We are a brand selling children's toys online, mostly in the 10 to 20 euro range. For next season we want a small dancing toy robot with lights and music, in white and blue.

1. Volume: 200,000 a year.
2. Price: at most 4 euros to us, packed, cells included.
3. It travels about a hard floor at 0.15 m/s or more on fresh cells. It turns away from walls and furniture by itself within 5 seconds, with no remote control.
4. Blue light shows in the face and on the chest while a tune plays. The child can choose the next tune and switch the toy off.
5. The child can pose the arms, which stay where they are put.
6. It runs on two AA cells (IEC LR6, at most 14.5 x 50.5 mm), 3 V, at about 1.2 W, for 3 hours of play. A spare pair goes in the carton.
7. The toy, arms down, fits a space of 200 mm high, 110 wide and 90 deep, and weighs at most 220 g with its cells.
8. For ages three and up, to EN 71-1 and EN 62115. Cells come out only with a tool, and no small part comes loose when they are changed. A cell put in backwards does no harm.
9. It survives parcel handling and a fall of 0.85 m from a table. A child may press down on its head with 50 N.
10. If it is held still while running, nothing gets hot.
11. It stays upright on a 10 degree slope, whichever way it faces.
12. Broken arms, loose wires and dead-on-arrival units cause most of our returns. We want each toy tried before it is closed.

The maker is a general toy factory with moulding, presswork, turning, woodwork, sewing, spraying, printing and circuit assembly. Local suppliers cover castings, wire goods, rubber, motors and fasteners.

---

**What the brief loads**

A 180 g toy falling 0.85 m brings 0.18 x 9.81 x 0.85 = 1.5 J to whatever lands first. The 50 N hand is the larger steady load, and it must reach the floor without passing through the gears. At 3 V, 1.2 W is 0.4 A. A small 130 motor takes 0.3 A of that, which leaves 0.1 A for sound and light.

**Getting off a wall with one motor**

Walking legs come to mind first. A 50 mm leg swinging 12 degrees each way steps about 21 mm, so 0.15 m/s needs seven steps a second. That is too quick for a tall toy, and it adds hinges that break. I make the legs one rigid skirt and hide wheels under it.

Two motors with a bump sensor would steer well, but at 4 euros I can't spend a second motor, its driver and a sensor on that. One motor can do both jobs. A vertical shaft comes down through a swivelling turret and drives the wheel axle through equal mitre gears. The torque T that turns the axle also tries to turn the turret.

With 16 mm tyres, the total thrust is T/8 mm. With the tyres about 20 mm apart and fast on one axle, holding the turret straight needs a difference of T/10 mm between them. One tyre therefore carries 90% of the thrust, and it skids when the total reaches 1/(2 x 0.9), or about 0.55, of what both could give. The drive wheels carry about 0.9 N, so at a friction of 0.6 that is 0.55 x 0.6 x 0.9 = 0.3 N. I estimate rolling drag at 0.07 N. The toy should run straight in the open and swing its turret when something stops it.

The turret must turn fully inside the toes, which limits the wheels. Their outer corners sweep a radius of at most √(12² + 8²) = 14.4 mm in a floor opening of 14.8 mm radius. A 32 mm flange above that 29.6 mm opening keeps the turret in the toy if a child pulls on it. Two 12 mm idlers run behind, 44 mm apart. One is fast on its axle and the other free, so the body can swing round.

**Speed and torque**

0.15 m/s on a 16 mm tyre is 179 rpm. The motor gives 0.5 mN·m at 8,000 rpm, so I need about 45 to 1 or less. Three stages, 8:24, 8:32 and 9:30, give 40 to 1: 200 rpm and 0.17 m/s at rated load. After losses I count on 12 mN·m at the shaft and 36 at stall. Skidding a tyre takes only 0.3 N x 8 mm = 2.4 mN·m.

The gears of these three stages are module 0.5 in acetal, greased, and closed in a box of their own. The first stage is a crown gear, which lets the motor lie flat across the skirt. Pressed gears have 1.96 mm bores on knurled 2 mm steel, a strain of 2%. The mitre gears are the most loaded: 36 mN·m at 3 mm radius is 12 N, or about 45 MPa in the tooth root. Acetal yields at about 65 MPa, so the teeth should outlast one stall of 0.3 s. Repeated stalls are to be tested; if teeth fail, they need a wider face.

**The hand on the head**

Ribs in the body shells stand 0.45 mm above the gearbox case. Under a hard press they come down on it, and feet on the case bear on the idler axle. The idlers take a little over half of 50 N, 13 N each, on a lever of 3.5 mm. In a 2 mm axle that is 45.5 / 0.785 = 58 MPa. A press at the back of the head can put all 50 N on the idlers: 111 MPa, still under the 180 MPa or so at which soft C10C yields. The axles and shaft are cold-headed wire, because the heads and collars then cost no turning.

**Shells**

All the outer shells are moulded ABS. Head and body part on one plane through the ears, shoulders and ankles, and each arm on its own middle plane. Left and right halves would put a seam down the face. Front and back halves put it at the sides, and every screw that closes these shells goes in from behind. Walls are 1.8 mm. At 2.5 mm, roughly 100 g of shells would gain 39 g and, with alkaline cells, break the 220 g limit. A tapered lip 1.2 mm high lines up each seam. Raised detail is moulded in.

The clear blue visor and chest lens reach behind the edges of their windows, so they can't come out forwards. Heat-staked studs and solvent glue hold them against a poke. The ears and hands have flanges trapped in the seams.

**Arms that slip before they snap**

Powered arms would need more gearing and gain little. Each arm turns on a flanged 9 mm peg, half on each arm shell. A greased O-ring of 2 mm cord lies in a 1.7 mm gap between flange and chest, squeezed 15%. Click stops would hold only set poses and would wear. An 8 g arm needs under 2 mN·m to stay up. I estimate 20 to 90 mN·m of friction, still to be tested. The arm swings from -145 to +181 degrees, until the hand meets the ear.

**Cells, light and wires**

The motor and turret fill the skirt, so the cells stand side by side in the back. The door has three tabs and one screw, whose neck keeps it captive. Lips in the bay stand 0.5 mm proud of the contact dimple. A plus pole's pip reaches past them, and the flat end of a reversed cell does not.

Blue lamps need about 3.1 V, more than two loaded cells give. The board pumps their supply to 4.5 V with a choke. It also ramps the motor up, and cuts it when the current stays over 0.45 A for 0.3 s. A resettable fuse backs this up.

The board stands on posts of the back shell. Four keyed plugs, no two alike, take the cells, motor, speaker and eyes. Leads are 28 AWG, and all but the short one from the cells to the switch lie in clips. None enters the arms or turret, and none ties the body's two halves together. The eye leads carry a spare turn of 9 mm radius, so the face can lie beside the head during assembly.

**Putting it together**

The turret goes into the gearbox case, and the output gear is pressed on while an anvil reaches the shaft from below. The case is screwed to the floor plate, then the gears, motor, lid, axle and turret cover follow. The drive, board and head back are fitted to the body back. The toy is plugged in and tried on a bench supply while it lies open, before the arms, body front and face close it. One screw, 2.3 x 8, serves 23 places. The owner services only the cells.

**Check against the brief**

1. Volume: moulding, stamping and cold heading suit 200,000 a year; mould cavities and assembly time have yet to be worked out.
2. Price: not costed; parts, assembly, carton and four cells must be priced against 4 euros. The single motor, unpowered arms, headed shafts and common screw serve it.
3. Speed: met, 0.17 m/s at rated load against 0.15, and rolling takes only about a twentieth of that load. Leaving a wall within 5 s: to be tested. Thick carpet is a weak spot, with the disc 2.4 mm off the floor.
4. Light, tune, button and switch: provided, though the chest lamp and the chip aren't drawn on the board yet; brightness and loudness to be tested.
5. Arms: hold to be tested, also after the grease has aged.
6. Supply: two cells, 3 V, 1.2 W by design. Three hours takes 1.2 Ah, which suits alkaline cells: to be tested. The bay, 29.7 mm wide and 55.5 long, takes two cells of 14.5 x 50.5. The spare pair is in the model, its carton not yet.
7. Size: met, 174 x 93 x 75 mm in a space of 200 x 110 x 90. Mass: estimated at 180 g, some 12 g more with alkaline cells; to be weighed.
8. Standards: to be tested. The captive screw and the lips are there for them.
9. Fall and parcel handling: to be tested. Press of 50 N: the idler axle holds at up to 111 MPa while both idlers share the load; a press over one idler, and the rest of the path from shells to wheels, are to be tested.
10. Held still: to be tested. The switch sees 0.9 A until the cut, and it is the child's only way to stop the toy. The cheap SS-12F15 is rated 0.5 A, little more than half of that, so I specify a switch of the same outline rated 1 A DC. Samples have to prove that rating.
11. Slope: to be tested. With the centre of mass about 67 mm up, 10 degrees shifts it 12 mm. The idlers stand 17 mm behind the seam, so it must lie no more than 5 mm behind that plane, and, with the drive wheels 19 mm in front, no more than 7 mm ahead of it. Its place must be worked out from the model, and weight or idlers moved if it lies outside. With the turret crosswise, the toy may lean on the disc.
12. Trial before closing: met by the assembly order. Wires: clipped, all but the short one to the switch; pull to be tested. Arms: the ring can't relieve a sideways pull, so the split peg's strength must be worked out and tested.

design.py (build123d, millimetres) builds the pieces and their assembly, and ends with product, the parts list, where each made piece names the folder of its shop programs. Its other words: bodies: what moves as one, the first standing still; joins: how the copies of a body hold; joints: a tree, each at 0 in the pose drawn; holds_by: the pair that keeps a setting, or hand, or load; stops: copies that meet at the end of a range; couples: gears, screws, belts and cables; followers: pushed along until they touch; rolls: how it runs on the floor; cables: drawn only; order: each copy with the way it comes from, and how far; show: about six seconds of the product at work; along: threaded on before the wire is fixed; beside: lies by the product; yearly: how many are made in a year; spec: the ratings, loads, sizes and flows of such a product; drives: what moves each axis. Part 1 of 3:

FILE: design.py
"""Dancing toy robot with lights and music: moulded shells on a bump-and-go drive, run by two AA cells."""
import math
from bisect import bisect
from functools import cache
from itertools import accumulate
from typing import NamedTuple

from build123d import *


class Hull(NamedTuple):
    """A sculpted body. rows: (z, half width, depth in front, depth behind, blend of the lobes' crease)."""
    rows: tuple
    roundness: float = 1.0   # 1: elliptic flanks, 0.3: nearly straight ones
    fullness: float = 2.0    # 2: a round front, 3: a flat one
    lobe: float = 0.0        # x of the two lobes in front
    closed: tuple = (1, 1)   # whether its lower and upper ends have a wall


# ---- shells: all part on y = 0, and the robot faces -y
WALL = 1.8
LIP_HEIGHT, LIP_INSET, LIP_PLAY, LIP_TAPER = 1.2, 0.95, 0.08, 0.25
LEAD_IN = (0.5, 1.5)  # across and along the way in which the shells close
SKIRT_Z, SKIRT_DRAFT = 4.6, 2.2  # the edge leans, so that the mould can shut on it
FOOT = Hull(((4, 34.9, 43.7, 31, 0.8), (10, 34.9, 43.5, 31, 1), (16, 34.8, 42, 30.4, 1.5), (20, 34.3, 40, 29.2, 2), (24.3, 32.3, 35.4, 26.4, 3),
             (27.1, 29, 27.5, 22, 3.6), (28.2, 25, 19, 17, 4)), 0.25, 2, 14.3, (0, 1))
LEGS = Hull(((17, 29.4, 26.6, 23.6, 0.8), (28, 29.2, 26.2, 23.4, 0.8), (40, 28.5, 25.6, 23, 0.8), (50, 27.8, 25.1, 22.6, 0.8), (53, 27.2, 24.6, 22.2, 0.8),
             (54.2, 25.7, 23.1, 20.8, 0.8), (56.4, 21, 18.3, 16.3, 0.8)), 0.65, 2, 6.5, (0, 1))
ANKLE = Hull(((15, 32.4, 31, 29, 0), (26, 34.2, 32, 30, 0), (35, 33, 31, 29, 0), (44, 30, 30, 28, 0), (49, 28, 29, 27, 0)), 0.85, closed=(0, 0))
ANKLE_ARCH_Z, ANKLE_ARCH, INSTEP_BLEND = 19, (19, 26.5), 4
WAIST = Hull(((47, 25.2, 22.4, 20, 0), (55, 24.2, 21.2, 18.8, 0), (60, 22.2, 18.8, 17, 0), (66, 20, 16, 15, 0)), closed=(0, 0))
BELLY = Hull(((57, 18, 15, 13.5, 0), (58.5, 22.4, 19.8, 17.3, 0), (62.5, 24.2, 22, 19, 0), (70, 24.8, 22.8, 19.6, 0), (77, 24.5, 21.6, 19, 0),
              (84, 23.5, 19, 17, 0)), closed=(1, 0))
CHEST = Hull(((73, 19, 15, 14, 0), (76, 23.8, 21, 18.6, 0), (80, 25.6, 22.9, 20.2, 0), (88, 27, 23.5, 21, 0), (96, 27, 21.7, 20.2, 0), (100.5, 26.8, 18.6, 18.4, 0),
              (104, 26, 13.4, 15, 0), (106.2, 23.5, 7.2, 9.5, 0), (107, 17, 3, 3, 0)), 0.35, 2.5)
HELMET = ((108.2, 0), (108.3, 6), (108.5, 12.5), (109.1, 17.3), (110.7, 21.5), (113.5, 24.6), (117.7, 27), (125, 28.8), (134, 29.5), (142, 29.1), (149, 27.7), (156, 24.5),
          (161, 20.3), (165.5, 13.3), (168, 6), (168.7, 0))  # z, radius
HEAD_Z = 137.3
SHOULDER_X, SHOULDER_Z, ARM_POSE = 27.3, 94.2, 18
SHOULDER = ((0.5, 11.8), (3, 12.3), (7, 12.9), (11, 13.2), (15.3, 12.3), (18.1, 9), (19.2, 4.5), (19.4, 0))  # distance from the chest, radius
ARM_X = 9.7
UPPER_ARM = Hull(((-21, 6.3, 5.5, 6.5, 0), (-17, 7.6, 6.8, 8, 0), (-13, 8.2, 8, 8.6, 0), (-5, 7, 7.5, 7.5, 0)), closed=(0, 0))
FOREARM = Hull(((-33, 5.7, 5.7, 5.7, 0), (-30, 6.8, 7.3, 6.9, 0), (-25, 7.6, 8.4, 7.9, 0), (-20, 8, 8.9, 8.4, 0), (-17.2, 8, 8.7, 8.4, 0),
                (-15.8, 7, 7.4, 7.2, 0), (-15.2, 5, 4.6, 5, 0)), 0.8)

# ---- relief of the helmet: outlines are (x, z), the right half of symmetric ones
VISOR = ((0, 144.7), (12, 144), (24.3, 140.9), (24.3, 134), (23, 129), (17, 127.1), (9.5, 126), (0, 125.6))
VISOR_BEVEL, VISOR_DIP = 1.9, (5.5, 1.1)  # the dip in the middle of the lower bevel: half width, depth
BROW = ((0, 153), (13, 151.9), (23, 148), (26.2, 144.2), (26.4, 142.4), (22, 139.4), (12, 141), (0, 141.5))
CHIN_PLATE, CHIN_HEIGHT = ((-5.6, 111.4), (5.6, 111.4), (6.8, 119.2), (-6.8, 119.2)), 0.5
CHIN_RIBS = ((117.6, 6.1), (115.8, 5.8), (114, 5.5), (112.4, 5.2))  # z, half length
CREST = ((0, 6), (1.1, 5.6), (2, 4.3), (3.2, 2.7), (4.6, 1.3), (5.5, -0.2), (5.7, -2))  # x, height over the helmet: hollow flanks
CREST_NOSE = ((36, 0.3, 0.15), (38, 0.66, 0.4), (41, 0.88, 0.58), (45, 0.98, 0.74), (50, 1, 0.88), (55, 1, 0.97), (60, 1, 1))  # degrees above the line of sight, share of width and height
CREST_RADIUS, CREST_ROOM = 31, (5.6, 5.4)  # half width and height, before the wall is taken off
JEWEL_POCKET = (159.6, 3.6, 23.2)  # z, diameter, depth
JEWEL_AT, JEWEL_TILT = (-20.2, 159.8), 30
RIB_X, RIB_FROM, RIB_HEIGHT, RIB_WIDTH = 14.3, 52, 2.5, 7.4
EAR_RING_D, EAR_RING_X, EAR_D, EAR_TIP_X = 23.4, 31.3, 19.2, 36.5
# ---- relief of the body
LENS = ((0, 99.8), (9, 99.6), (15.4, 97.9), (18.6, 93.2), (17.4, 88.2), (13.2, 86), (7.4, 88.4), (0, 89.7))
LENS_RIM = ((0, 101.3), (9.5, 101), (17.5, 98.7), (21.4, 91.8), (19.9, 84.6), (13.6, 81.4), (7, 84), (0, 85.5))
STRAP = ((19.8, 98), (23.2, 97.4), (22.8, 104.4), (18.4, 105.2))
BUTTON_Z, BUTTON_D, BUTTON_Y, MOUND_Y = 71.5, 10.6, -29.3, -25.5
BELT_PAD = ((4.8, 53), (15.6, 53), (15.6, 59.8), (4.8, 59.8))
KNEE_PAD = ((11, 41.5), (19.6, 41.3), (18.8, 47.9), (11, 47.7))
KNEE_DOT_AT, KNEE_DOT_D = (15.4, 44.7), 4
VENT = ((9.6, 30), (24.6, 27.4), (25, 37.8), (7.4, 39.6))
VENT_RIBS = 4
VENT_POCKET, VENT_DEPTH, VENT_BEVEL = ((9, 29.3), (23.1, 28.2), (23.9, 38.4), (5.5, 40.1)), 0.6, 1.4
# ---- relief of the arm: (distance outward, from the chest for the shoulder pad and from the arm's axis for the rest; place along the arm)
SHOULDER_PAD = ((1.1, -3.9), (7, -4.9), (11.4, -3), (14, 1), (14.6, 5.4), (13.2, 9.2), (10, 11.2), (6, 11.3), (1.1, 9.4))
FOREARM_PLATE = ((-3.7, -29.8), (2.3, -29.8), (2.6, -19.2), (-4.1, -19.2))
FOREARM_RIBS, FOREARM_RIB_PITCH = 6, 1.5
ELBOW_TAB = ((-2.4, -15.4), (1, -15.4), (1, -13.2), (-2.4, -13.2))
WRIST_Z, CUFF_D = -33.4, 12.8
HAND = Hull(((-45.8, 2.4, 1.8, 0.7, 0), (-45, 3.9, 3.1, 1, 0), (-42.6, 5.3, 5, 2, 0), (-38.3, 6.2, 6.8, 3.9, 0), (-35.5, 5.8, 6.4, 4.9, 0), (-33, 5.2, 5.6, 5.4, 0)), 0.8, 2.4)
FINGER_GAPS = (-1.3, 1.7)

# ---- the two cells that lie beside the robot
SPARE_CELLS, SPARE_CELL_TURN = ((52.8, -35), (67.2, -38)), -7

# ---- thread-forming screws and their bosses
SCREW_D, SCREW_LENGTH = 2.3, 8
SWITCH_SCREW_D, SWITCH_SCREW_LENGTH, SWITCH_PILOT_D = 2, 5, 1.6
DOOR_SCREW_LENGTH, DOOR_SCREW_NECK, DOOR_HOLE_D = 12, (1.6, 7), 1.85  # its neck keeps it captive in the door
DOOR_SCREW_WELL = (3.1, 5.2)  # diameter, depth: takes the whole thread when the screw is undone, so that the door lies flat
PILOT_D, CLEAR_D, BOSS_D, WELL_D, WELL_WALL, WELL_FLOOR, DRAFT = 1.8, 2.6, 4.8, 5, 1.2, 1.6, 0.6
BODY_SCREWS = ((28.3, 14, -16, -29), (21, 47.5, -5, -15.5), (21, 82, 1.5, -12.5))  # x, z, y where the bosses meet, y of the pilot's floor
HEAD_SCREWS = ((15, 117, -7, -17.5), (9, 155.5, -10, -20.4))
ARM_SCREWS = ((ARM_X, -1.5, -2, -11.4), (ARM_X, -23.5, 0.6, -7))
STUD_D, STUD_HEAD = 2, (3.4, 0.8)  # heat-staked studs of the lenses
VISOR_BAND, VISOR_END_Y = (124.2, 146.2), -10.5
VISOR_STUDS = ((-9, 122.2, -22), (9, 122.2, -22), (0, 148.4, -22.6))  # x, z, y under the head
LENS_END_Y = -14.2
LENS_STUDS = ((-6, 85.4, -19), (6, 85.4, -19))
LENS_FLANGE = ((0, 100.7), (9.5, 100.5), (16.1, 98.7), (20, 93.2), (18.7, 87.4), (13.6, 84.3), (6.5, 82.8), (0, 82.6))
# ---- neck, shoulders, wrists, ears
NECK_D, NECK_FLATS, NECK_BORE, NECK_FLANGE_D, NECK_SEAT_Z, NECK_FLANGE_Z = 20, 18, 15.2, 24.4, 108.3, 110.4
PEG_D, PEG_BORE, PEG_PLAY, PEG_LENGTH, PEG_FLANGE_D, PEG_FLANGE = 9, 4.4, 0.2, 5, 12.2, 2.6
RING_CORD, RING_X, RING_SEAT_X, RING_SEAT_HALF = 2, 23.1, 24, 7  # a greased O-ring, squeezed 15% between the peg's flange and its seat in the chest
STEM_HALF, STEM_FLANGE_D = (2.7, 2.2), 7.5
EAR_FLANGE_D, EAR_FLANGE_X, EAR_FLANGE = 21, 28.8, 1.2
ARM_RANGE = (-145, 181)  # from where the hand meets the ear in front to where it meets it from behind
# ---- cell bay for two IEC LR6 (AA) cells, door and switch
CELL_D, CELL_LENGTH, CELL_X, CELL_Y = 14.3, 50.3, 7.4, 15.85
BACK_Y, BACK_HALF, BACK_Z = 25, 17.6, (29.6, 103.5)
BAY_HALF, BAY_FLOOR_Y, BAY_WALL, BAY_Z, BAY_RIB = 14.85, 8.6, 1.6, (42.5, 98), (0.75, 11.4)
DOOR_Y, DOOR_HALF, DOOR_Z, DOOR_SCREW = 23.4, 16.1, (41.3, 99.6), (-10.5, 36.6)
DOOR_TABS, DOOR_TAB_T = ((-12.8, 1.4), (0, 3.4), (12.8, 1.4)), 1.45  # x, half width
DOOR_RIBS = ((-13.9, 3), (0, 4.2), (13.9, 3))  # x, height
PLATE_T, PLATE_CORNER, PLATE_TOP_Y, PLATE_PLAY, PIP_GUARD = 0.4, 0.25, 20, 0.2, 0.9
DIMPLE_D, DIMPLE_HEIGHT = 2.6, 0.4
TAIL_WIDTH, TAIL_SLOT, TERMINAL_TAIL, BRIDGE_TAIL = 3.2, 0.8, 5, 3.6
BEND_AT, BEND_RADIUS, BEND_ANGLE = -1.2, 0.4, 60  # the tails are bent over behind the bay's floor
TERMINAL_HALF, TERMINAL_X = (BAY_HALF - BAY_RIB[0]) / 2, (BAY_HALF + BAY_RIB[0]) / 2
SPRING_D, SPRING_WIRE, SPRING_FREE = 4.6, 0.45, 7.2
SPRING_FITTED = BAY_Z[1] - BAY_Z[0] - CELL_LENGTH - 2 * PLATE_T - DIMPLE_HEIGHT
SWITCH_AT, SWITCH_Y, SWITCH_HOLES, SWITCH_TRAVEL, SWITCH_KNOB = (5, 35.6), 17.8, 15, 3, (3, 4)
# ---- board, lamps, speaker
BOARD_Y, BOARD_T, BOARD_SIZE, BOARD_Z, BOARD_SCREW = -6, 1.6, (30, 40), 76, (11, 76.5)  # on posts of the back shell, so that no lead crosses the body's seam
KEY_HEIGHT, KEY_BODY, KEY_PLUNGER_D, KEY_STROKE, KEY_GAP, KEY_GRIP = 7, 3.5, 3.5, 0.3, 0.4, 2.2
LEAD_D, LEAD_BEND, SLACK_RADIUS = 0.9, 4, 9  # 28 AWG; the radius at a plug; the eye leads' spare turn
SUPPLY_CLIP, MOTOR_CLIP = (-6, 50), (12, -4.2)  # x, z on the bay's floor; x, y on the gearbox lid
NECK_CLIP_X, NECK_CLIP_Y, NECK_CLIP_Z = 2.6, (0.8, 5.2), 107  # two slots in a web across the back of the neck's bore
EYE_LAMP = (12.5, 136, -16)  # x, z, y of the socket's mouth
SPEAKER_D, SPEAKER_Y, SPEAKER_Z, SOUND_HOLE_D, SOUND_HOLE_PITCH = 27, 21.5, 136, 1.6, 4.2
# ---- floor plate and wheels
FLOOR_Z, FLOOR_T, FLOOR_PLAY, FLOOR_RIB_X = 8, 1.5, 0.18, 21
IDLER_D, IDLER_WIDTH, IDLER_TRACK, IDLER_Y, IDLER_FOOT_X = 12, 3.5, 44, 17, 15.5
SHAFT_D, GEAR_BORE, WHEEL_BORE, RUN_BORE = 2, 1.96, 1.94, 2.15  # pressed on knurls, acetal at 2% of strain and PP at 3%; running in grease
SHAFT_CHAMFER, COLLAR_D, COLLAR = 0.3, 3.2, 0.6  # a collar is the stop for a bevel gear, and takes its thrust
WHEEL_D, WHEEL_WIDTH, WHEEL_TRACK, RIM_D = 16, 4, 20, 13
AXLE_Z = WHEEL_D / 2
TURRET_Y, DISC_D, DISC_Z, DISC_T, TURRET_OPENING = -19, 44, 2.4, 2, 29.6
# Both tyres are fast on one axle, so their grip holds the turret's course, and the body trails behind it on a greased shoulder.
# The shaft swivels the turret only when one tyre skids: at 0.55 of the thrust that both can give, 0.3 N on a hard floor, against 0.07 N of rolling drag.
TURRET_ROOM, TURRET_WALL, TURRET_ROOF, TURRET_TOP, TURRET_SCREW_Y, JOURNAL_D = (5.3, 4.75), 1.3, 13.3, 14.4, 9.2, 6
THRUST_D, THRUST_Z = 9, 14.6
DECK_D, DECK_Z, DECK_T = 32, FLOOR_Z + FLOOR_T + 0.35, 1.5  # the turret's flange, which the floor plate holds in the toy
# ---- gearing, 40 to 1
MODULE, BACKLASH, SHIFT, MESH_IN = 0.5, 0.06, 0.35, 0.1  # the spur gears stand closer by the play of their bores
MOTOR_TEETH, CROWN_TEETH, CROWN_PINION_TEETH, MIDDLE_TEETH, MIDDLE_PINION_TEETH, OUTPUT_TEETH = 8, 24, 8, 32, 9, 30
BEVEL_TEETH, BEVEL_D, BEVEL_SPAN = 12, 8, (2.2, 4.6)
MIDDLE_WAY, CROWN_WAY = 122, 138  # degrees from x, from each gear to the next
OUTPUT_AT = Vector(0, TURRET_Y)
MIDDLE_AT = OUTPUT_AT + Vector(MODULE * (OUTPUT_TEETH + MIDDLE_PINION_TEETH) / 2 - MESH_IN, 0).rotate(Axis.Z, MIDDLE_WAY)
CROWN_AT = MIDDLE_AT + Vector(MODULE * (MIDDLE_TEETH + CROWN_PINION_TEETH) / 2 - MESH_IN, 0).rotate(Axis.Z, CROWN_WAY)
CASE_WALL, CASE_Z, CASE_FLOOR, CASE_TOP, GEAR_Z, OUTPUT_WIDTH, HOOD_TOP = 1.2, 16.7, 18.3, 21.7, 19, 2.3, 36
CROWN_Z, CROWN_FACE, CROWN_DEPTH, CROWN_ROOT = 21.3, (5.8, 7), 1, 2.7
PIN_Z, PIN_LENGTH = 17.4, 16
MOTOR_AT = Vector(CROWN_AT.X + 10.9, CROWN_AT.Y, 31.5)  # middle of the front face of a 130 motor
MOTOR_D, MOTOR_FLATS, MOTOR_LENGTH, MOTOR_SHAFT, PINION_FROM, PINION_LENGTH = 20, 15, 25, 7, 2.6, 5.3
LID_SCREWS = ((10, 10.6), (-17.5, -15.6))
LID_DOWELS = ((4.5, 9.8), (-21.2, -11.2))
CASE_SCREWS = ((-19.5, -23), (19.5, -23), (-2, 12.2))
FRONT_RIBS, BACK_RIBS = (12.2, -21.5, 30), (IDLER_FOOT_X, 14.5, 27)  # x, y of the free edge, top: the shells' ribs over the gearbox case


# ---------------------------------------------------------------- sculpted forms
def eased(rows, count):
    """Rows at even steps, on curves that pass through the given ones and never overshoot them."""
    steps = [math.hypot(b[0] - a[0], max(abs(v - u) for u, v in zip(a[1:4], b[1:4]))) for a, b in zip(rows, rows[1:])]
    rates = [[(v - u) / h for u, v in zip(a, b)] for a, b, h in zip(rows, rows[1:], steps)]
    slopes = [rates[0], *([2 * p * q / (p + q) if p * q > 0 else 0 for p, q in zip(a, b)] for a, b in zip(rates, rates[1:])), rates[-1]]
    run, out = [0, *accumulate(steps)], []
    for i in range(count):
        s = i * run[-1] / (count - 1)
        k = min(bisect(run, s), len(steps)) - 1
        t, h = (s - run[k]) / steps[k], steps[k]
        out.append(tuple((1 + 2 * t) * (1 - t) ** 2 * a + t * (1 - t) ** 2 * h * p + t * t * (3 - 2 * t) * b + t * t * (t - 1) * h * q
                         for a, b, p, q in zip(rows[k], rows[k + 1], slopes[k], slopes[k + 1])))
    return out


@cache
def rows_of(hull, inset, count):
    """The hull's rows, drawn in by inset."""
    z0, z1 = hull.rows[0][0], hull.rows[-1][0]
    low, high = z0 + inset * hull.closed[0], z1 - inset * hull.closed[1]
    return [(low + (z - z0) * (high - low) / (z1 - z0), a - inset, max(f - inset, 0.6), max(b - inset, 0.6), s) for z, a, f, b, s in eased(hull.rows, count)]


def reach(hull, row, x, behind=False):
    """How far a section stands out from the parting plane at x."""
    _, half, front, back, blend = row
    lobe, blend, power = (0, 0, 2.6 if hull.lobe else hull.fullness) if behind else (hull.lobe, blend, hull.fullness)
    left = max(1 - abs((math.hypot(x, blend) - lobe) / (math.hypot(half, blend) - lobe)) ** power, 0)
    k = hull.roundness
    return (back if behind else front) * math.sqrt(2 * left / (k + math.sqrt(k * k + 4 * (1 - k) * left)))


def quarter(hull, row, behind, count):
    """Evenly spaced points of a section, from its side to its middle."""
    fine = [Vector(x, reach(hull, row, x, behind) * (1 if behind else -1), row[0]) for x in (row[1] * math.cos(k * math.pi / 160) for k in range(81))]
    run = [0, *accumulate((b - a).length for a, b in zip(fine, fine[1:]))]
    spots = [(bisect(run, s := run[-1] * k / count) - 1, s) for k in range(1, count)]
    return [fine[0], *(fine[i] + (fine[i + 1] - fine[i]) * ((s - run[i]) / (run[i + 1] - run[i])) for i, s in spots), fine[-1]]


def loop(points):
    return Wire([Edge.make_spline(points, periodic=True, parameters=list(range(len(points) + 1)))])


@cache
def lofted(hull, inset=0.0):
    """The hull as a solid."""
    ahead, astern = ((16, 12) if hull.lobe > 10 else (12, 11)) if hull.lobe else (8, 8)
    sections = []
    for row in rows_of(hull, inset, min(3 * len(hull.rows) - 4, 19)):
        right = quarter(hull, row, True, astern)[:0:-1] + quarter(hull, row, False, ahead)
        sections.append(loop(right + [Vector(-p.X, p.Y, p.Z) for p in right[-2:0:-1]]))
    return Solid.make_loft(sections)


def between(rows, z):
    k = min(max(bisect([r[0] for r in rows], z), 1), len(rows) - 1)
    t = (z - rows[k - 1][0]) / (rows[k][0] - rows[k - 1][0])
    return [a + (b - a) * t for a, b in zip(rows[k - 1], rows[k])]


def depth_of(hull, inset=0.0):
    """The depth of the hull's front at (x, z)."""
    return lambda x, z: reach(hull, between(rows_of(hull, inset, 120), z), x)


@cache
def meridian(profile, inset, count=0):
    """Points of a turned form's outline (place along the axis, radius), drawn in by inset."""
    curve = Edge.make_spline([Vector(*p) for p in profile])
    spots = [(curve.position_at(k / (count or 20)), curve.tangent_at(k / (count or 20))) for k in range((count or 20) + 1)]
    return [(p.X + inset * t.Y, max(p.Y - inset * t.X, 0) if p.Y > 1e-6 else 0) for p, t in spots]


def turned_depth(profile, inset=0.0):
    """The depth of a turned form's front at a distance across, and a place along, its axis."""
    return lambda across, along: math.sqrt(max(between(meridian(profile, inset, 120), along)[1] ** 2 - across ** 2, 0))


def both_sides(half):
    return (*half, *((-x, z) for x, z in half[-2:0:-1]))


def mirrored(points):
    return tuple((-x, z) for x, z in points[::-1])


def curved(points):
    """A smooth outline through the points."""
    return Wire([Edge.make_spline([Vector(*p) for p in points], periodic=True)])


def cornered(points, radius):
    """An outline round a polygon: sharp corners are rounded over radius, blunt ones flow into their sides."""
    corners, edges = [Vector(*p) for p in points], []
    arcs = []
    for before, here, after in zip(corners[-1:] + corners, corners, corners[1:] + corners[:1]):
        blunt = (here - before).get_angle(after - here) < 45
        arcs.append([here + (p - here) * (0.49 if blunt else min(radius / (p - here).length, 0.49)) for p in (before, after)])
    for here, (start, end), (following, _) in zip(corners, arcs, arcs[1:] + arcs[:1]):
        edges += [Edge.make_bezier(start, here, end), Edge.make_line(end, following)]
    return Wire(edges)


@cache
def traced(points, radius=0.0, count=36):
    """Even steps round an outline, smooth or with corners of that radius: each point and its outward way."""
    wire = cornered(points, radius) if radius else curved(points)
    spots = [wire.position_at(k / count) for k in range(count)]
    if sum(a.cross(b).Z for a, b in zip(spots, spots[1:] + spots[:1])) < 0:
        spots.reverse()
    ways = [(spots[(k + 1) % count] - spots[k - 1]).normalized() for k in range(count)]
    return tuple((p, Vector(t.Y, -t.X)) for p, t in zip(spots, ways))


def circled(centre, diameter, count=12):
    ways = [Vector(1, 0).rotate(Axis.Z, 360 * k / count) for k in range(count)]
    return tuple((Vector(*centre) + w * diameter / 2, w) for w in ways)


def lifted(depth, x, z, height):
    """The point that stands so high over a front at (x, z)."""
    slope = math.hypot(depth(x + 0.2, z) - depth(x - 0.2, z), depth(x, z + 0.2) - depth(x, z - 0.2)) / 0.4
    return Vector(x, -depth(x, z) - height * math.hypot(1, 1.6 * math.tanh(slope / 1.6)), z)


def ring(outline, depth, grow, height):
    return loop([lifted(depth, (p + n * grow).X, (p + n * grow).Y, height) for p, n in outline])


def flat_ring(outline, grow, y):
    return loop([Vector((p + n * grow).X, y, (p + n * grow).Y) for p, n in outline])


def cap(outline, depth, grow, height, dome=0.0):
    """The face inside a ring, which follows the front at that height."""
    rim = [p + n * grow for p, n in outline]
    centre = sum(rim, Vector()) / len(rim)
    over, under = (min((p for p in rim if way * (p - centre).Y > 0), key=lambda p: abs(p.X - centre.X)) for way in (1, -1))
    middle = Vector(centre.X, (over.Y + under.Y) / 2)
    rings = [loop([lifted(depth, q.X, q.Y, height + dome * (1 - f * f)) for q in (middle + (p - middle) * f for p in rim)]) for f in (1, 0.8, 0.6, 0.4, 0.2)]
    return Shell.make_loft([*rings, Vertex(lifted(depth, middle.X, middle.Y, height + dome))]).faces()


def closed(faces):
    solid = Solid(Shell(faces))
    return solid if solid.volume > 0 else solid.fix()


def pad(outline, depth, height, edge, dome=0.0, root=0.7):
    """A raised panel on a front, its edge rolled over that width."""
    roll = [(0.2 * edge, -root), (0.1 * edge, (0.2 * height - root) / 2), (0, 0.2 * height), (-0.25 * edge, 0.65 * height), (-0.6 * edge, 0.92 * height), (-edge, height)]
    rings = [ring(outline, depth, *step) for step in roll]
    return closed([*cap(outline, depth, *roll[0]), *Shell.make_loft(rings).faces(), *cap(outline, depth, *roll[-1], dome)])


def panel(outline, depth, low, high, grow=0.0, lean=0.1, dome=0.0):
    """A slab between two heights over a front, with crisp edges."""
    side = Shell.make_loft([ring(outline, depth, grow, low), ring(outline, depth, grow - lean, high)], ruled=True)
    return closed([*cap(outline, depth, grow, low), *side.faces(), *cap(outline, depth, grow - lean, high, dome)])


def bead(start, end, depth, width, height):
    """A round rib across a front, from one (x, z) to another."""
    a, b = Vector(*start), Vector(*end)
    length, sections = (b - a).length, []
    nose = [(0, 0.25), (0.1 * width, 0.62), (0.28 * width, 0.9), (0.55 * width, 1)]
    middle = round(length / width)
    steps = [*nose, *((nose[-1][0] + (length - 2 * nose[-1][0]) * k / middle, 1) for k in range(1, middle)), *((length - s, f) for s, f in nose[::-1])]
    for s, f in steps:
        p = a + (b - a) * s / length
        turns = [k * math.pi / 4 - math.pi / 2 for k in range(8)]
        sections.append(loop([lifted(depth, p.X, p.Y + f * 0.53 * width * math.cos(t), (f * 1.4 * math.sin(t) - 0.4) * height) for t in turns]))
    return Solid.make_loft(sections)


def about_x(points, y=0.0, z=0.0):
    """A ring or disc round a line along x, from the corners of its section (x, radius)."""
    return Solid.revolve(Face(Wire.make_polygon([(x, y, z - r) for x, r in points])), 360, Axis((0, y, z), (1, 0, 0))).rotate(Axis((0, y, z), (1, 0, 0)), 40)


def spheroid(radius, length):
    """An egg along z."""
    arc = Edge.make_ellipse(length, radius, Plane((0, 0, 0), (0, 0, 1), (1, 0, 0)), 180, 360)
    return Solid.revolve(Face(Wire([arc, Edge.make_line(arc @ 1, arc @ 0)])), 360, Axis.Z)


def other_side(shape):
    return shape.mirror(Plane.YZ)


def pair(shape):
    return [shape, other_side(shape)]


def half_section(profile, inset):
    """A turned form's outline from axis to axis; an open end is closed by a shallow cone, for draft."""
    if not profile[0][1]:
        return meridian(profile, inset), []
    start = profile[0][0] + inset
    rim = (start, between(meridian(profile, inset, 120), start)[1])
    return [rim, *(p for p in meridian(profile, inset) if p[0] > start + 0.6)], [(start - 0.04 * rim[1], 0)]


def turned(profile, inset, place):
    """A turned form from its outline; place gives the point for (along, radius)."""
    curve, apex = ([place(*p) for p in points] for points in half_section(profile, inset))
    corners = [curve[-1], *apex, curve[0]]
    section = Face(Wire([Edge.make_spline(curve), *(Edge.make_line(p, q) for p, q in zip(corners, corners[1:]))]))
    return Solid.revolve(section, 360, Axis(corners[1], corners[0] - corners[1]))


def seam_of_turned(profile, inset, place):
    curve, apex = half_section(profile, inset)
    sides = [[place(along, way * r) for along, r in curve] for way in (1, -1)]
    return Face(Wire([*map(Edge.make_spline, sides), *(Edge.make_line(place(*p), side[0]) for p in apex for side in sides)]))


def seam_of(hull, inset, x=0.0, top=math.inf):
    """The hull's section on the parting plane."""
    rows = [r for r in rows_of(hull, inset, 24) if r[0] < top]
    right, left = ([Vector(x + way * r[1], 0, r[0]) for r in rows] for way in (1, -1))
    return Face(Wire([Edge.make_spline(right), Edge.make_line(right[-1], left[-1]), Edge.make_spline(left[::-1]), Edge.make_line(left[0], right[0])]))


def seam_prism(faces, height):
    """The joined sections, raised toward the front."""
    faces = [f if f.normal_at().Y < 0 else -f for f in faces]
    return Solid.extrude(faces[0].fuse(*faces[1:]).face() if faces[1:] else faces[0], (0, -height, 0))


def seam_wedge(roots, tips, height):
    """The same, narrowing from one set of sections to another."""
    first, *rest = (Solid.make_loft([root.outer_wire(), Pos(0, -height, 0) * tip.outer_wire()], ruled=True) for root, tip in zip(roots, tips))
    return first.fuse(*rest) if rest else first


# ---------------------------------------------------------------- plain forms with draft; sizes hold at the first level and grow toward the second
def rod(start, end, diameter, draft=0.0):
    length = (end - start).length
    at = Plane(start, z_dir=end - start)
    if not draft:
        return Solid.make_cylinder(diameter / 2, length, at)
    return Solid.make_cone(diameter / 2, diameter / 2 + length * math.tan(math.radians(draft)), length, at)


def y_rod(x, z, diameter, y0, y1, draft=0.0):
    return rod(Vector(x, y0, z), Vector(x, y1, z), diameter, draft)


def z_rod(x, y, diameter, z0, z1, draft=0.0):
    return rod(Vector(x, y, z0), Vector(x, y, z1), diameter, draft)


def z_pilot(x, y, mouth, floor, diameter=PILOT_D):
    """A screw's pilot hole, of its size half way down."""
    return z_rod(x, y, diameter + abs(mouth - floor) * math.tan(math.radians(DRAFT)), mouth, floor, -DRAFT)


def y_pilot(x, z, mouth, floor, diameter=PILOT_D):
    return z_pilot(x, -z, mouth, floor, diameter).rotate(Axis.X, -90)


def block(us, vs, levels, draft, radius, place):
    (u0, u1), (v0, v1), rise = sorted(us), sorted(vs), place(0, 0, levels[1] - levels[0])
    wires = [Wire.make_polygon([place(u, v, level) for u, v in ((u0 - g, v0 - g), (u1 + g, v0 - g), (u1 + g, v1 + g), (u0 - g, v1 + g))])
             for level, g in zip(levels, (0, rise.length * math.tan(math.radians(draft))))]
    solid = Solid.make_loft(wires, ruled=True) if draft else Solid.extrude(Face(wires[0]), rise)
    return solid.fillet(radius, [e for e in solid.edges() if abs((e @ 1 - e @ 0).dot(rise)) > 1e-6]) if radius else solid


def y_block(xs, zs, ys, draft=0.0, radius=0.0):
    return block(xs, zs, ys, draft, radius, lambda x, z, y: Vector(x, y, z))


def z_block(xs, ys, zs, draft=0.0, radius=0.0):
    return block(xs, ys, zs, draft, radius, Vector)


def span(middle, half):
    return middle - half, middle + half


def beyond(y, way):
    """All that lies on one side of a plane of constant y."""
    return y_block((-90, 90), (-90, 220), (y, y + way * 90))


def window(outline, depth, bevel, high, low, back):
    """A window through a front, bevelled between two heights; bevel gives its width for each point and its outward way."""
    mouth = tuple((p + n * bevel(p, n), n) for p, n in outline)
    return Solid.make_loft([flat_ring(mouth, 0, -45), ring(mouth, depth, 0, high), ring(outline, depth, 0, low), flat_ring(outline, 0, back)], ruled=True)


# ---------------------------------------------------------------- skins
@cache
def body_form(inset):
    """Feet, ankles, legs, waist, belly and chest as one solid."""
    arch = Edge.make_ellipse(ANKLE_ARCH[1] - inset, ANKLE_ARCH[0] - inset, Plane((-40, 0, ANKLE_ARCH_Z), (0, 0, -1), (1, 0, 0)))
    with BuildPart() as skirt:
        add([lofted(LEGS, inset), lofted(FOOT, inset)])
        if not inset:
            fillet(skirt.edges().sort_by(SortBy.LENGTH)[-2], INSTEP_BLEND)
    with BuildPart() as form:
        add(lofted(ANKLE, inset))
        extrude(Face(Wire([arch])), 80, dir=(1, 0, 0), mode=Mode.INTERSECT)
        add(skirt.part)
        for hull in (WAIST, BELLY, CHEST):
            add(lofted(hull, inset))
    return form.part


def body_seam(inset):
    return [seam_of(ANKLE, inset, top=ANKLE_ARCH_Z + ANKLE_ARCH[1] - inset - 0.2), *(seam_of(hull, inset) for hull in (FOOT, LEGS, WAIST, BELLY, CHEST))]


def body_relief():
    """Vents, knee pads, belt pads, shoulder straps and the lens's rim; then what stands on them."""
    chest, legs, waist = depth_of(CHEST), depth_of(LEGS), depth_of(WAIST)
    low_in, low_out, high_out, high_in = (Vector(*p) for p in VENT)
    shares = [(k + 0.5) / VENT_RIBS for k in range(VENT_RIBS)]
    vent_floor = lambda x, z: -lifted(legs, x, z, -VENT_DEPTH).Y
    side = [*(bead(low_in + (high_in - low_in) * f, low_out + (high_out - low_out) * f, vent_floor, 2.35, 1) for f in shares),
            panel(traced(STRAP, 1.4, 24), chest, -0.4, 0.6, lean=0.2), panel(traced(BELT_PAD, 1, 28), waist, -0.5, 0.8, lean=0.3),
            panel(traced(KNEE_PAD, 1.4, 28), legs, -0.5, 0.5, lean=0.3)]
    dot = pad(circled(KNEE_DOT_AT, KNEE_DOT_D), legs, 1.2, 0.9, 0.25, 0.2)
    return [*side, *map(other_side, side), pad(traced(both_sides(LENS_RIM), 0, 40), chest, 1.5, 1.5)], pair(dot)


def vent_pockets():
    """The recesses in which the vents' ribs lie: bevelled, but only drafted where they meet the instep."""
    floor, legs = traced(VENT_POCKET, 1.2, 40), depth_of(LEGS)
    mouth = tuple((p + n * (0.2 + VENT_BEVEL * min(1 + n.Y, 1)), n) for p, n in floor)
    side = Shell.make_loft([ring(floor, legs, 0, -VENT_DEPTH), ring(mouth, legs, 0, 1.8)], ruled=True)
    return pair(closed([*cap(floor, legs, 0, -VENT_DEPTH), *side.faces(), *cap(mouth, legs, 0, 1.8)]))


def button_mound():
    with BuildPart() as mound:
        with BuildSketch(Plane.XY.offset(BUTTON_Z)):
            with BuildLine():
                Polyline((7.3, MOUND_Y), (0, MOUND_Y), (0, -15), (11.2, -15), (10.2, MOUND_Y + 3.2))
                ThreePointArc((10.2, MOUND_Y + 3.2), (9.7, MOUND_Y + 2.1), (8.7, MOUND_Y + 1.5))
                ThreePointArc((8.7, MOUND_Y + 1.5), (8.3, MOUND_Y + 0.5), (7.3, MOUND_Y))
            make_face()
        revolve(axis=Axis((0, 0, BUTTON_Z), (0, 1, 0)))
    return mound.part


@cache
def helmet(inset):
    return turned(HELMET, inset, lambda z, r: Vector(r * 0.26, r * math.sqrt(1 - 0.26 ** 2), z))


def head_seam(inset):
    return [seam_of_turned(HELMET, inset, lambda z, r: Vector(r, 0, z))]


def helmet_point(x, angle, height):
    """The point so high over the helmet, on the ray at that angle from the line through the ears."""
    c, s = math.cos(math.radians(angle)), math.sin(math.radians(angle))
    near, far = 10.0, 34.0
    for _ in range(24):
        r = (near + far) / 2
        near, far = (r, far) if HEAD_Z + r * s < HELMET[-1][0] and r * abs(c) < turned_depth(HELMET)(x, HEAD_Z + r * s) else (near, r)
    return Vector(x, -(near + height) * c, HEAD_Z + (near + height) * s)


@cache
def helmet_rib(inset):
    start, half = RIB_FROM + 2 * inset, 0.53 * RIB_WIDTH - 0.6 * inset
    nose = [(start + a, f) for a, f in ((0, 0.2), (1.5, 0.55), (4, 0.82), (8, 0.97), (14, 1), (21, 1), (28, 1))]
    turns = [k * math.pi / 5 - math.pi / 2 for k in range(10)]
    return Solid.make_loft([loop([helmet_point(RIB_X + f * half * math.cos(t), angle, (f * (1.35 if math.sin(t) > 0 else 0.6) * math.sin(t) - 0.3) * RIB_HEIGHT - 1.1 * inset) for t in turns])
                            for angle, f in [*nose, (90, 1), *((180 - a, f) for a, f in nose[::-1])]])


EAR_AXIS = Axis((0, 0, HEAD_Z), (-1, 0, 0))


def crest_section(angle, wide=1, high=1):
    foot = CREST[-1][1]
    points = [Vector(x * wide, -CREST_RADIUS - foot - (h - foot) * high, HEAD_Z) for x, h in (*mirrored(CREST[1:]), *CREST)]
    return Wire([Edge.make_spline(points, parameters=list(range(len(points)))), Edge.make_line(points[-1], points[0])]).rotate(EAR_AXIS, angle)


def crest():
    """It runs out into the helmet at both ends, round the jewel."""
    start = CREST_NOSE[-1][0]
    nose = Solid.make_loft([crest_section(*step) for step in CREST_NOSE])
    return Solid.revolve(Face(crest_section(start)), 180 - 2 * start, EAR_AXIS).fuse(nose, nose.mirror(Plane.XZ))


def crest_room(inset):
    foot, top = CREST_ROOM[0] - 1.3 * inset, CREST_ROOM[1] - 1.2 * inset
    section = ((-foot - 1, -6), (-foot, 0.2), (0.45 * inset - 1.4, top), (1.4 - 0.45 * inset, top), (foot, 0.2), (foot + 1, -6))
    face = Face(Wire.make_polygon([(x, -CREST_RADIUS - h, HEAD_Z) for x, h in section]))
    return Solid.revolve(face.rotate(EAR_AXIS, 36), 108, EAR_AXIS) & y_block((-9, 9), (HEAD_Z, HEAD_Z + 45), span(0, 21.5 - 0.6 * inset))


def jewel_pockets(grow=0.0):
    z, diameter, depth = JEWEL_POCKET
    return [y_rod(0, z, diameter + 2 * grow, way * (depth + grow), way * 15, 5) for way in (1, -1)]


@cache
def head_form():
    """The helmet with its crest, ribs and ear rings."""
    ring_r, boss = EAR_RING_D / 2, Pos(0, *JEWEL_AT) * Rot(-JEWEL_TILT, 0, 0) * Rot(0, 0, 90) * spheroid(4.9, 7)
    with BuildPart() as form:
        add(helmet(0))
        add(crest())
        add([boss, boss.mirror(Plane.XZ)])
        add(pair(helmet_rib(0)))
        add(pair(about_x([(24, 0), (24, ring_r + 0.3), (EAR_RING_X - 0.9, ring_r), (EAR_RING_X - 0.3, ring_r - 0.5), (EAR_RING_X, 9), (EAR_RING_X, 0)], z=HEAD_Z)))
    return form.part


@cache
def head_room():
    with BuildPart() as room:
        add(helmet(WALL))
        add([crest_room(WALL), *pair(helmet_rib(WALL))])
        add(jewel_pockets())
    return room.part


@cache
def arm_form(inset):
    """Shoulder, upper arm and forearm, hanging along -z from the shoulder's axis; x runs outward from the chest."""
    with BuildPart() as form:
        add(turned(SHOULDER, inset, lambda x, r: Vector(x, r * 0.8, r * 0.6)))
        with Locations((ARM_X, 0, 0)):
            add(lofted(UPPER_ARM, inset))
            add(lofted(FOREARM, inset))
    return form.part


def arm_seam(inset):
    return [seam_of_turned(SHOULDER, inset, lambda x, r: Vector(x, 0, r)), seam_of(UPPER_ARM, inset, ARM_X), seam_of(FOREARM, inset, ARM_X)]


def arm_relief():
    """Shoulder pad, elbow tab and forearm plate; then the plate's ribs."""
    shoulder, forearm, there = turned_depth(SHOULDER), depth_of(FOREARM), Pos(ARM_X, 0, 0)
    plate = panel(traced(FOREARM_PLATE, 1.6, 28), forearm, -0.5, 0.6, lean=0.4)
    tab = panel(traced(ELBOW_TAB, 0.7, 16), depth_of(UPPER_ARM), -0.5, 0.35, lean=0.2)
    ribs = [bead((-3, z), (1.6, z), lambda x, z: forearm(x, z) + 0.6, 1.2, 0.45) for z in (-20.8 - FOREARM_RIB_PITCH * k for k in range(FOREARM_RIBS))]
    return [pad(traced(SHOULDER_PAD, 1.5), lambda x, z: shoulder(z, x), 0.6, 0.6, 0.4), there * plate, there * tab], [there * r for r in ribs]


# ---------------------------------------------------------------- what the shells share
def left_and_right(screws):
    return [(way * x, *rest) for x, *rest in screws for way in (1, -1)]


def front_void(room, seam, gaps=()):
    """All that a front shell leaves free: its room, the back's side of the seam and the rebate for the lip."""
    rebate = seam_prism(seam(LIP_INSET - LIP_PLAY), LIP_HEIGHT + 0.2)
    return beyond(0, 1).fuse(rebate.cut(*(y_block(xs, zs, (1, -3)) for xs, zs in gaps)) if gaps else rebate).fuse(room)


def back_void(room, seam, gaps):
    """All that a back shell leaves free: its room, and the front's side of the seam but for the tapered lip, which has gaps (xs, zs) at the holes in the seam."""
    lip = seam_wedge(seam(LIP_INSET), seam(LIP_INSET + LIP_TAPER), LIP_HEIGHT).cut(*(y_block(xs, zs, (1, -3)) for xs, zs in gaps))
    return beyond(0, -1).cut(lip).fuse(room)


def bosses(screws):
    return [y_rod(x, z, BOSS_D, meet, -45, 2 * DRAFT) for x, z, meet, _ in screws]


def pilots(screws):
    return [y_pilot(x, z, meet + 0.2, floor) for x, z, meet, floor in screws]


def wells(screws):
    return [y_rod(x, z, WELL_D + 2 * WELL_WALL, meet, 35, DRAFT) for x, z, meet, _ in screws]


def well_holes(screws):
    return [y_rod(x, z, WELL_D, meet + WELL_FLOOR, 35, DRAFT).fuse(y_rod(x, z, CLEAR_D, meet - 1, meet + 3)) for x, z, meet, _ in screws]


def studs(places, staked):
    """Studs through a lens's flange: with the heads that the hot tool forms, or as long as they are moulded."""
    head_d, head = STUD_HEAD
    if staked:
        return [y_rod(x, z, STUD_D - 0.1, y, -35, 1).fuse(y_rod(x, z, head_d, y, y + head)) for x, z, y in places]
    return [y_rod(x, z, STUD_D - 0.2, y + head * (head_d / (STUD_D - 0.15)) ** 2, -35, 1) for x, z, y in places]


# ---------------------------------------------------------------- body
def under_skirt():
    """All below the skirt's edge, which rises a little from the seam, for draft."""
    rise = 50 * math.tan(math.radians(SKIRT_DRAFT))
    with BuildPart() as under:
        with BuildSketch(Plane.YZ):
            Polygon((-50, 0), (50, 0), (50, SKIRT_Z + rise), (0, SKIRT_Z), (-50, SKIRT_Z + rise), align=None)
        extrude(amount=40, both=True)
    return under.part


@cache
def body_skin():
    """The body with its neck."""
    neck_r, flange_r = NECK_D / 2, NECK_FLANGE_D / 2
    with BuildPart() as neck:
        with BuildSketch(Plane.XZ.rotated((0, 0, 60))):
            Polygon((0, 101), (neck_r + 1.8, 101), (neck_r + 1.6, NECK_SEAT_Z - 0.05), (neck_r, NECK_SEAT_Z), (neck_r, NECK_FLANGE_Z), (flange_r, NECK_FLANGE_Z + 0.1),
                    (flange_r, NECK_FLANGE_Z + 1.5), (0, NECK_FLANGE_Z + 1.7), align=None)
        revolve(axis=Axis.Z)
        add([y_block((-8, 8), (NECK_SEAT_Z + 0.02, NECK_FLANGE_Z - 0.02), (way * NECK_FLATS / 2, way * 14)) for way in (1, -1)], mode=Mode.SUBTRACT)
        add(y_block((neck_r + 0.1, flange_r + 1), span(NECK_SEAT_Z - 0.2, 0.4), span(0, 8)), mode=Mode.SUBTRACT)  # room for the head's gate marks
    with BuildPart() as skin:
        add(body_form(0))
        add(neck.part)
        add(under_skirt(), mode=Mode.SUBTRACT)
    return skin.part


def body_bores():
    """The neck's bore and the shoulders' bearings."""
    return [z_rod(0, 0, NECK_BORE, 100, 115), *pair(rod(Vector(RING_SEAT_X - 2, 0, SHOULDER_Z), Vector(30, 0, SHOULDER_Z), PEG_D + PEG_PLAY))]


def led_in(solid, mouth):
    """The solid with a lead-in on the edge that lies nearest to a point."""
    edge = min(solid.edges(), key=lambda e: (e.center() - Vector(mouth)).length)
    end = max((f for f in solid.faces() if edge in f.edges()), key=lambda f: abs(f.normal_at().Y))
    return solid.chamfer(*LEAD_IN, [edge], end)


def floor_tabs(x, y0, y1):
    """Two pairs of tabs that take the floor plate's edge between them."""
    under, over = FLOOR_Z - FLOOR_PLAY, FLOOR_Z + FLOOR_T + FLOOR_PLAY
    levels = (under, under - 1.3), (over, over + 1.3)
    return [led_in(y_block(span(way * x, 3.5), zs, (y0, y1), DRAFT), (way * x, y0, zs[0])) for way in (1, -1) for zs in levels]


def deck_room(grow=0.0):
    """Lets the turret's flange pass the crease between the toes."""
    return z_rod(0, TURRET_Y, DECK_D + 1 + 2 * grow, FLOOR_Z + FLOOR_T - 0.3 - grow, DECK_Z + DECK_T + 0.6 + grow)


def case_ribs(x, y, top):
    """They come down on the gearbox case, over the wheels, when the robot is pressed to the floor."""
    return pair(y_block(span(x, 0.6), (CASE_FLOOR + 0.45, top), (y, math.copysign(44, y)), DRAFT))


def ring_seats(way):
    """Flat faces for the shoulders' O-rings."""
    return pair(led_in(y_block((RING_SEAT_X, 29), span(SHOULDER_Z, RING_SEAT_HALF), (0, way * 16), 1), (RING_SEAT_X, 0, SHOULDER_Z)))


def ties(screw, to_x, half, ys):
    """Close the slits between a pair of bosses and the walls beside them."""
    x, z, *_ = screw
    return pair(y_block((x, to_x), span(z, half), ys, DRAFT))


def make_body_front(staked=True):
    screws = left_and_right(BODY_SCREWS)
    relief, dots = body_relief()
    with BuildPart() as void:
        add(front_void(body_form(WALL), body_seam))
        add([y_rod(0, BUTTON_Z, BUTTON_D + 3.4, MOUND_Y + WALL, -14, 10), deck_room()])
        add([*bosses(screws), *floor_tabs(FOOT.lobe, -37.6, -46), *studs(LENS_STUDS, staked)], mode=Mode.SUBTRACT)
        add([*ties(BODY_SCREWS[2], 28, 2, (-LIP_HEIGHT - 0.4, -20)), *case_ribs(*FRONT_RIBS), *ring_seats(-1)], mode=Mode.SUBTRACT)
    with BuildPart() as shell:
        add(body_skin())
        add(vent_pockets(), mode=Mode.SUBTRACT)
        add(relief)
        add([*dots, button_mound()])
        add(void.part, mode=Mode.SUBTRACT)
        add(window(traced(both_sides(LENS), 0, 40), depth_of(CHEST), lambda p, n: 0.9, 2, 0.8, -12), mode=Mode.SUBTRACT)
        add([*body_bores(), *pilots(screws), y_rod(0, BUTTON_Z, BUTTON_D + 0.4, -20, -30)], mode=Mode.SUBTRACT)
    return shell.part


def cell_bay():
    """The room of the cells and the door's rebate, less the rib between the cells and the lips that hold the contacts.
    Only a plus pole's pip reaches past the lips, so a reversed cell makes no contact."""
    (low, high), (rib, rib_top) = BAY_Z, BAY_RIB
    slot, guard, beside_tail = PLATE_T + PLATE_PLAY, PLATE_T + PIP_GUARD, TAIL_WIDTH / 2 + 0.6
    fence = [span(0, TERMINAL_X - beside_tail), *((way * (TERMINAL_X + beside_tail), way * (BAY_HALF + 1)) for way in (1, -1))]
    with BuildPart() as bay:
        add(y_block(span(0, BAY_HALF), BAY_Z, (BAY_FLOOR_Y, BACK_Y), DRAFT))
        add(y_block(span(0, rib), (low - 1, high - slot), (rib_top, BAY_FLOOR_Y - 1)), mode=Mode.SUBTRACT)
        add([y_block(xs, zs, (rib_top, BAY_FLOOR_Y - 1)) for xs in fence for zs in ((low + slot, low + guard), (high - guard, high - slot))], mode=Mode.SUBTRACT)
        extrude(door_outline(0), BACK_Y, dir=(0, 1, 0))
        add([y_block(span(x, half + 0.3), (high - 1, DOOR_Z[1]), (DOOR_Y - DOOR_TAB_T - 0.5, DOOR_Y + 1)) for x, half in DOOR_TABS])
        add([y_block(span(way * TERMINAL_X, TAIL_WIDTH / 2 + 0.2), zs, (BAY_FLOOR_Y, BAY_FLOOR_Y - 2.6)) for way in (1, -1) for zs in ((low, low + TAIL_SLOT), (high - TAIL_SLOT, high))])
        add(y_rod(*DOOR_SCREW, 7.7, DOOR_Y - 2, DOOR_Y + 1))
        add(y_rod(*DOOR_SCREW, DOOR_SCREW_WELL[0], DOOR_Y - 2 - DOOR_SCREW_WELL[1], DOOR_Y, DRAFT))
        add(y_pilot(*DOOR_SCREW, DOOR_Y - 1.8 - DOOR_SCREW_WELL[1], DOOR_Y - DOOR_SCREW_LENGTH - 1.2))
    return bay.part


def door_outline(play):
    with BuildSketch(Plane.XZ.offset(-DOOR_Y)) as outline:
        with Locations((0, sum(DOOR_Z) / 2)):
            RectangleRounded(2 * (DOOR_HALF - play), DOOR_Z[1] - DOOR_Z[0] - 2 * play, 1.6 - play)
        with Locations((DOOR_SCREW[0], DOOR_SCREW[1] + 3)):
            SlotCenterToCenter(6, 8.8 - 2 * play, rotation=90)
    return outline.sketch


def neck_clips():
    """A web across the back of the neck's bore, with a slot for the speaker's leads and one for the eyes'."""
    mouth, floor = NECK_CLIP_Y
    web = y_block(span(0, NECK_D / 2), span(NECK_CLIP_Z, 0.6), (mouth, NECK_D / 2), DRAFT) & z_rod(0, 0, NECK_BORE + 1, 100, 115)
    return web.cut(*(y_block(span(way * NECK_CLIP_X, LEAD_D), span(NECK_CLIP_Z, 2), (floor, 0), DRAFT) for way in (1, -1)))

def make_body_back():
    screws = left_and_right(BODY_SCREWS)
    posts = left_and_right([BOARD_SCREW])
    switch_screws = [(SWITCH_AT[0] + way * SWITCH_HOLES / 2, SWITCH_AT[1]) for way in (1, -1)]
    with BuildPart() as back_pack:
        add(y_block(span(0, BACK_HALF), BACK_Z, (BACK_Y, 9), 2, 3))
        fillet(back_pack.faces().sort_by(Axis.Y)[-1].edges(), 1)
    with BuildPart() as void:
        add(back_void(body_form(WALL), body_seam, [((-30, 30), span(SHOULDER_Z, RING_SEAT_HALF + 0.3)), (span(0, NECK_D / 2), (102, 110))]))
        add(y_block(span(0, BACK_HALF - WALL), (BACK_Z[0] + WALL, BACK_Z[1] - WALL), (BACK_Y - WALL, 8), 1, 1.2))
        add(y_block(span(0, BAY_HALF + BAY_WALL), (BAY_Z[0] - 1.5, BAY_Z[1] + 1.9), (BAY_FLOOR_Y - BAY_WALL, BACK_Y), DRAFT), mode=Mode.SUBTRACT)
        add(y_block(span(DOOR_SCREW[0], 5.6), (DOOR_SCREW[1] - 5.6, BAY_Z[0]), (DOOR_Y - 3.4, BACK_Y), 2, 3), mode=Mode.SUBTRACT)
        add([y_rod(*DOOR_SCREW, BOSS_D + 0.4, DOOR_Y - DOOR_SCREW_LENGTH - 2.4, DOOR_Y, DRAFT), *(y_rod(x, z, BOSS_D - 0.2, SWITCH_Y, BACK_Y, DRAFT) for x, z in switch_screws)], mode=Mode.SUBTRACT)
        add([*wells(screws), *floor_tabs(10, 24.6, 34), *case_ribs(*BACK_RIBS), *ring_seats(1)], mode=Mode.SUBTRACT)
        add([y_block(span(0, a), span(BUTTON_Z, b), (BOARD_Y + 0.2, BAY_FLOOR_Y), DRAFT) for a, b in ((2.5, 0.5), (0.5, 2.4))], mode=Mode.SUBTRACT)  # props the board behind the key
        add([y_rod(x, z, BOSS_D, BOARD_Y, BAY_FLOOR_Y, DRAFT) for x, z in posts], mode=Mode.SUBTRACT)
        add([y_block(span(SUPPLY_CLIP[0] + way * (LEAD_D + 0.75), 0.7), span(SUPPLY_CLIP[1], 0.6), (2, BAY_FLOOR_Y), DRAFT) for way in (1, -1)], mode=Mode.SUBTRACT)
        add(ties(BODY_SCREWS[0], 36, 2.6, (0.3, 30)), mode=Mode.SUBTRACT)
        add([tie for screw in BODY_SCREWS[1:] for tie in ties(screw, BAY_HALF + 1, 2.6, (BAY_FLOOR_Y - 1.2, 26))], mode=Mode.SUBTRACT)
        add([y_block(span(x, half + 0.3), (DOOR_Z[1] - 0.35, BAY_Z[1] + 3.4), (DOOR_Y, 6), DRAFT) for x, half in DOOR_TABS])
    with BuildPart() as shell:
        add(body_skin())
        add(back_pack.part)
        add(void.part, mode=Mode.SUBTRACT)
        add([cell_bay(), *body_bores(), *well_holes(screws)], mode=Mode.SUBTRACT)
        add(neck_clips())
        add([y_pilot(x, z, BOARD_Y - 0.2, BAY_FLOOR_Y - BAY_WALL - 1) for x, z in posts], mode=Mode.SUBTRACT)
        add([y_pilot(x, z, SWITCH_Y - 0.2, BACK_Y - 1.4, SWITCH_PILOT_D) for x, z in switch_screws], mode=Mode.SUBTRACT)
        add(y_block(span(SWITCH_AT[0], (SWITCH_KNOB[0] + SWITCH_TRAVEL) / 2 + 0.5), span(SWITCH_AT[1], 2), (BACK_Y - 3, BACK_Y + 1)), mode=Mode.SUBTRACT)
    return shell.part


def make_battery_door():
    with BuildPart() as door:
        extrude(door_outline(0.2), BACK_Y - DOOR_Y, dir=(0, 1, 0))
        add([y_block(span(x, half), (BAY_Z[1] - 1.2, BAY_Z[1] + 3.1), (DOOR_Y, DOOR_Y - DOOR_TAB_T)) for x, half in DOOR_TABS])
        add([y_block(span(x, 0.5), (BAY_Z[0] + 3.6, BAY_Z[1] - 0.9), (DOOR_Y - height, DOOR_Y), 1) for x, height in DOOR_RIBS])
        add(y_rod(*DOOR_SCREW, 7.3, DOOR_Y, DOOR_Y - 2))
        add([y_rod(*DOOR_SCREW, WELL_D, DOOR_Y - 0.4, BACK_Y), y_rod(*DOOR_SCREW, DOOR_HOLE_D, DOOR_Y - 3, DOOR_Y)], mode=Mode.SUBTRACT)
    return door.part


def make_switch_cap():
    """Sits on the slider; z points out of the robot's back, from the switch's face."""
    wall_at, (knob, knob_height) = BACK_Y - WALL - SWITCH_Y - 0.2, SWITCH_KNOB
    with BuildPart() as cap_:
        with BuildSketch(Plane.XY.offset(wall_at)):
            RectangleRounded(6.4, 6, 0.6)
        extrude(amount=-2.9)
        with BuildSketch(Plane.XY.offset(wall_at)):
            Rectangle(knob, 3.6)
        extrude(amount=3.8, taper=DRAFT)
        with BuildSketch(Plane.XY.offset(knob_height + 0.2)):
            Rectangle(knob + 0.2, knob + 0.2)
        extrude(amount=-3, mode=Mode.SUBTRACT)
    return cap_.part


def make_chest_lens():
    pane, chest = traced(both_sides(LENS), 0, 40), depth_of(CHEST)
    with BuildPart() as lens:
        add(panel(traced(both_sides(LENS_FLANGE), 0, 40), depth_of(CHEST, WALL + 0.08), -1.4, 0, lean=0))
        add(panel(pane, chest, -2.9, 0.8, -0.12, dome=0.5))
        add(panel(pane, chest, -5, -0.7, -1.3, 0.4, 0.5), mode=Mode.SUBTRACT)
        add(beyond(LENS_END_Y, 1), mode=Mode.SUBTRACT)
        add([y_rod(x, z, 4.2, y, y - 1.9) for x, z, y in LENS_STUDS])
        add([y_rod(x, z, STUD_D + 0.2, y + 1, -30) for x, z, y in LENS_STUDS], mode=Mode.SUBTRACT)
    return lens.part


def make_belly_button():
    """z points to the front, from the flange's seat; a cross of ribs reaches back to the key, and stands on its plunger while the body is closed."""
    height, r = MOUND_Y + WALL - BUTTON_Y, BUTTON_D / 2
    stem = BOARD_Y - BOARD_T - KEY_HEIGHT - KEY_GAP - MOUND_Y - WALL
    with BuildPart() as button:
        with BuildSketch(Plane.XZ):
            with BuildLine():
                Polyline((0, height), (0, height - 1.3), (r - 1.5, height - 1.5), (r - 1.3, -1.2), (r + 1.3, -1.2), (r + 1.3, 0), (r, 0), (r - 0.1, height - 0.35))
                TangentArc((0, height), (r - 0.1, height - 0.35), tangent=(1, 0))
            make_face()
            fillet(vertices().sort_by_distance((r, height))[0], 0.6)
        revolve(axis=Axis.Z)
        add([z_block(span(0, a), span(0, b), (-1, height - 1), DRAFT) for a, b in ((r - 1, 0.6), (0.6, r - 1))])
        add([z_block(span(0, a), span(0, b), (-1, -stem - KEY_GAP - KEY_GRIP), -DRAFT) for a, b in ((3.2, 0.6), (0.6, 3.2))])
        add(z_rod(0, 0, KEY_PLUNGER_D + 0.3, -stem, -stem - 4, 2), mode=Mode.SUBTRACT)
    return button.part


# ---------------------------------------------------------------- head
def head_bores():
    """The keyed hole for the neck, and the grooves that trap the ears."""
    inner, outer = EAR_FLANGE_X - 0.2, EAR_FLANGE_X + EAR_FLANGE + 0.05
    groove, mouth = EAR_FLANGE_D / 2 + 0.15, EAR_D / 2 + 0.1
    ear = about_x([(22, 0), (22, mouth - 0.4), (inner - 0.1, mouth - 0.4), (inner, groove), (outer, groove), (outer + 0.07, mouth), (34, mouth), (34, 0)], z=HEAD_Z)
    return [z_rod(0, 0, NECK_D + 0.3, 105, 112) & z_block((-15, 15), span(0, NECK_FLATS / 2 + 0.1), (104, 113)), *pair(ear)]


def visor_outline():
    outline = traced(both_sides(VISOR), 1.6, 56)
    return outline[5:] + outline[:5]


def visor_bevel(point, way):
    half, depth = VISOR_DIP
    return 0.4 + VISOR_BEVEL * (1 - max(way.Y, 0) ** 2) + depth * max(1 - (point.X / half) ** 2, 0) * (way.Y < 0)


def make_head_front(staked=True):
    screws, front = left_and_right(HEAD_SCREWS), turned_depth(HELMET)
    with BuildPart() as void:
        add(front_void(head_room(), head_seam, [((-32, 32), span(HEAD_Z, EAR_RING_D / 2 - 0.2))]))
        add([*bosses(screws), *studs(VISOR_STUDS, staked)], mode=Mode.SUBTRACT)
    with BuildPart() as shell:
        add(head_form())
        add(Pos(0, *JEWEL_AT) * Rot(-JEWEL_TILT, 0, 0) * Pos(0, -3.4, 0) * Rot(0, 0, 90) * spheroid(3.1, 5))
        add([panel(traced(both_sides(BROW), 1.2, 56), front, -0.5, 0.5, lean=0.3), panel(traced(CHIN_PLATE, 0.9, 36), front, -0.5, CHIN_HEIGHT, lean=0.2)])
        add([bead((-half, z), (half, z), lambda x, z: -lifted(front, x, z, CHIN_HEIGHT).Y, 1.4, 0.4) for z, half in CHIN_RIBS])
        add(void.part, mode=Mode.SUBTRACT)
        add(window(visor_outline(), front, visor_bevel, 0.8, -1.1, -4), mode=Mode.SUBTRACT)
        add([*head_bores(), *pilots(screws)], mode=Mode.SUBTRACT)
    return shell.part
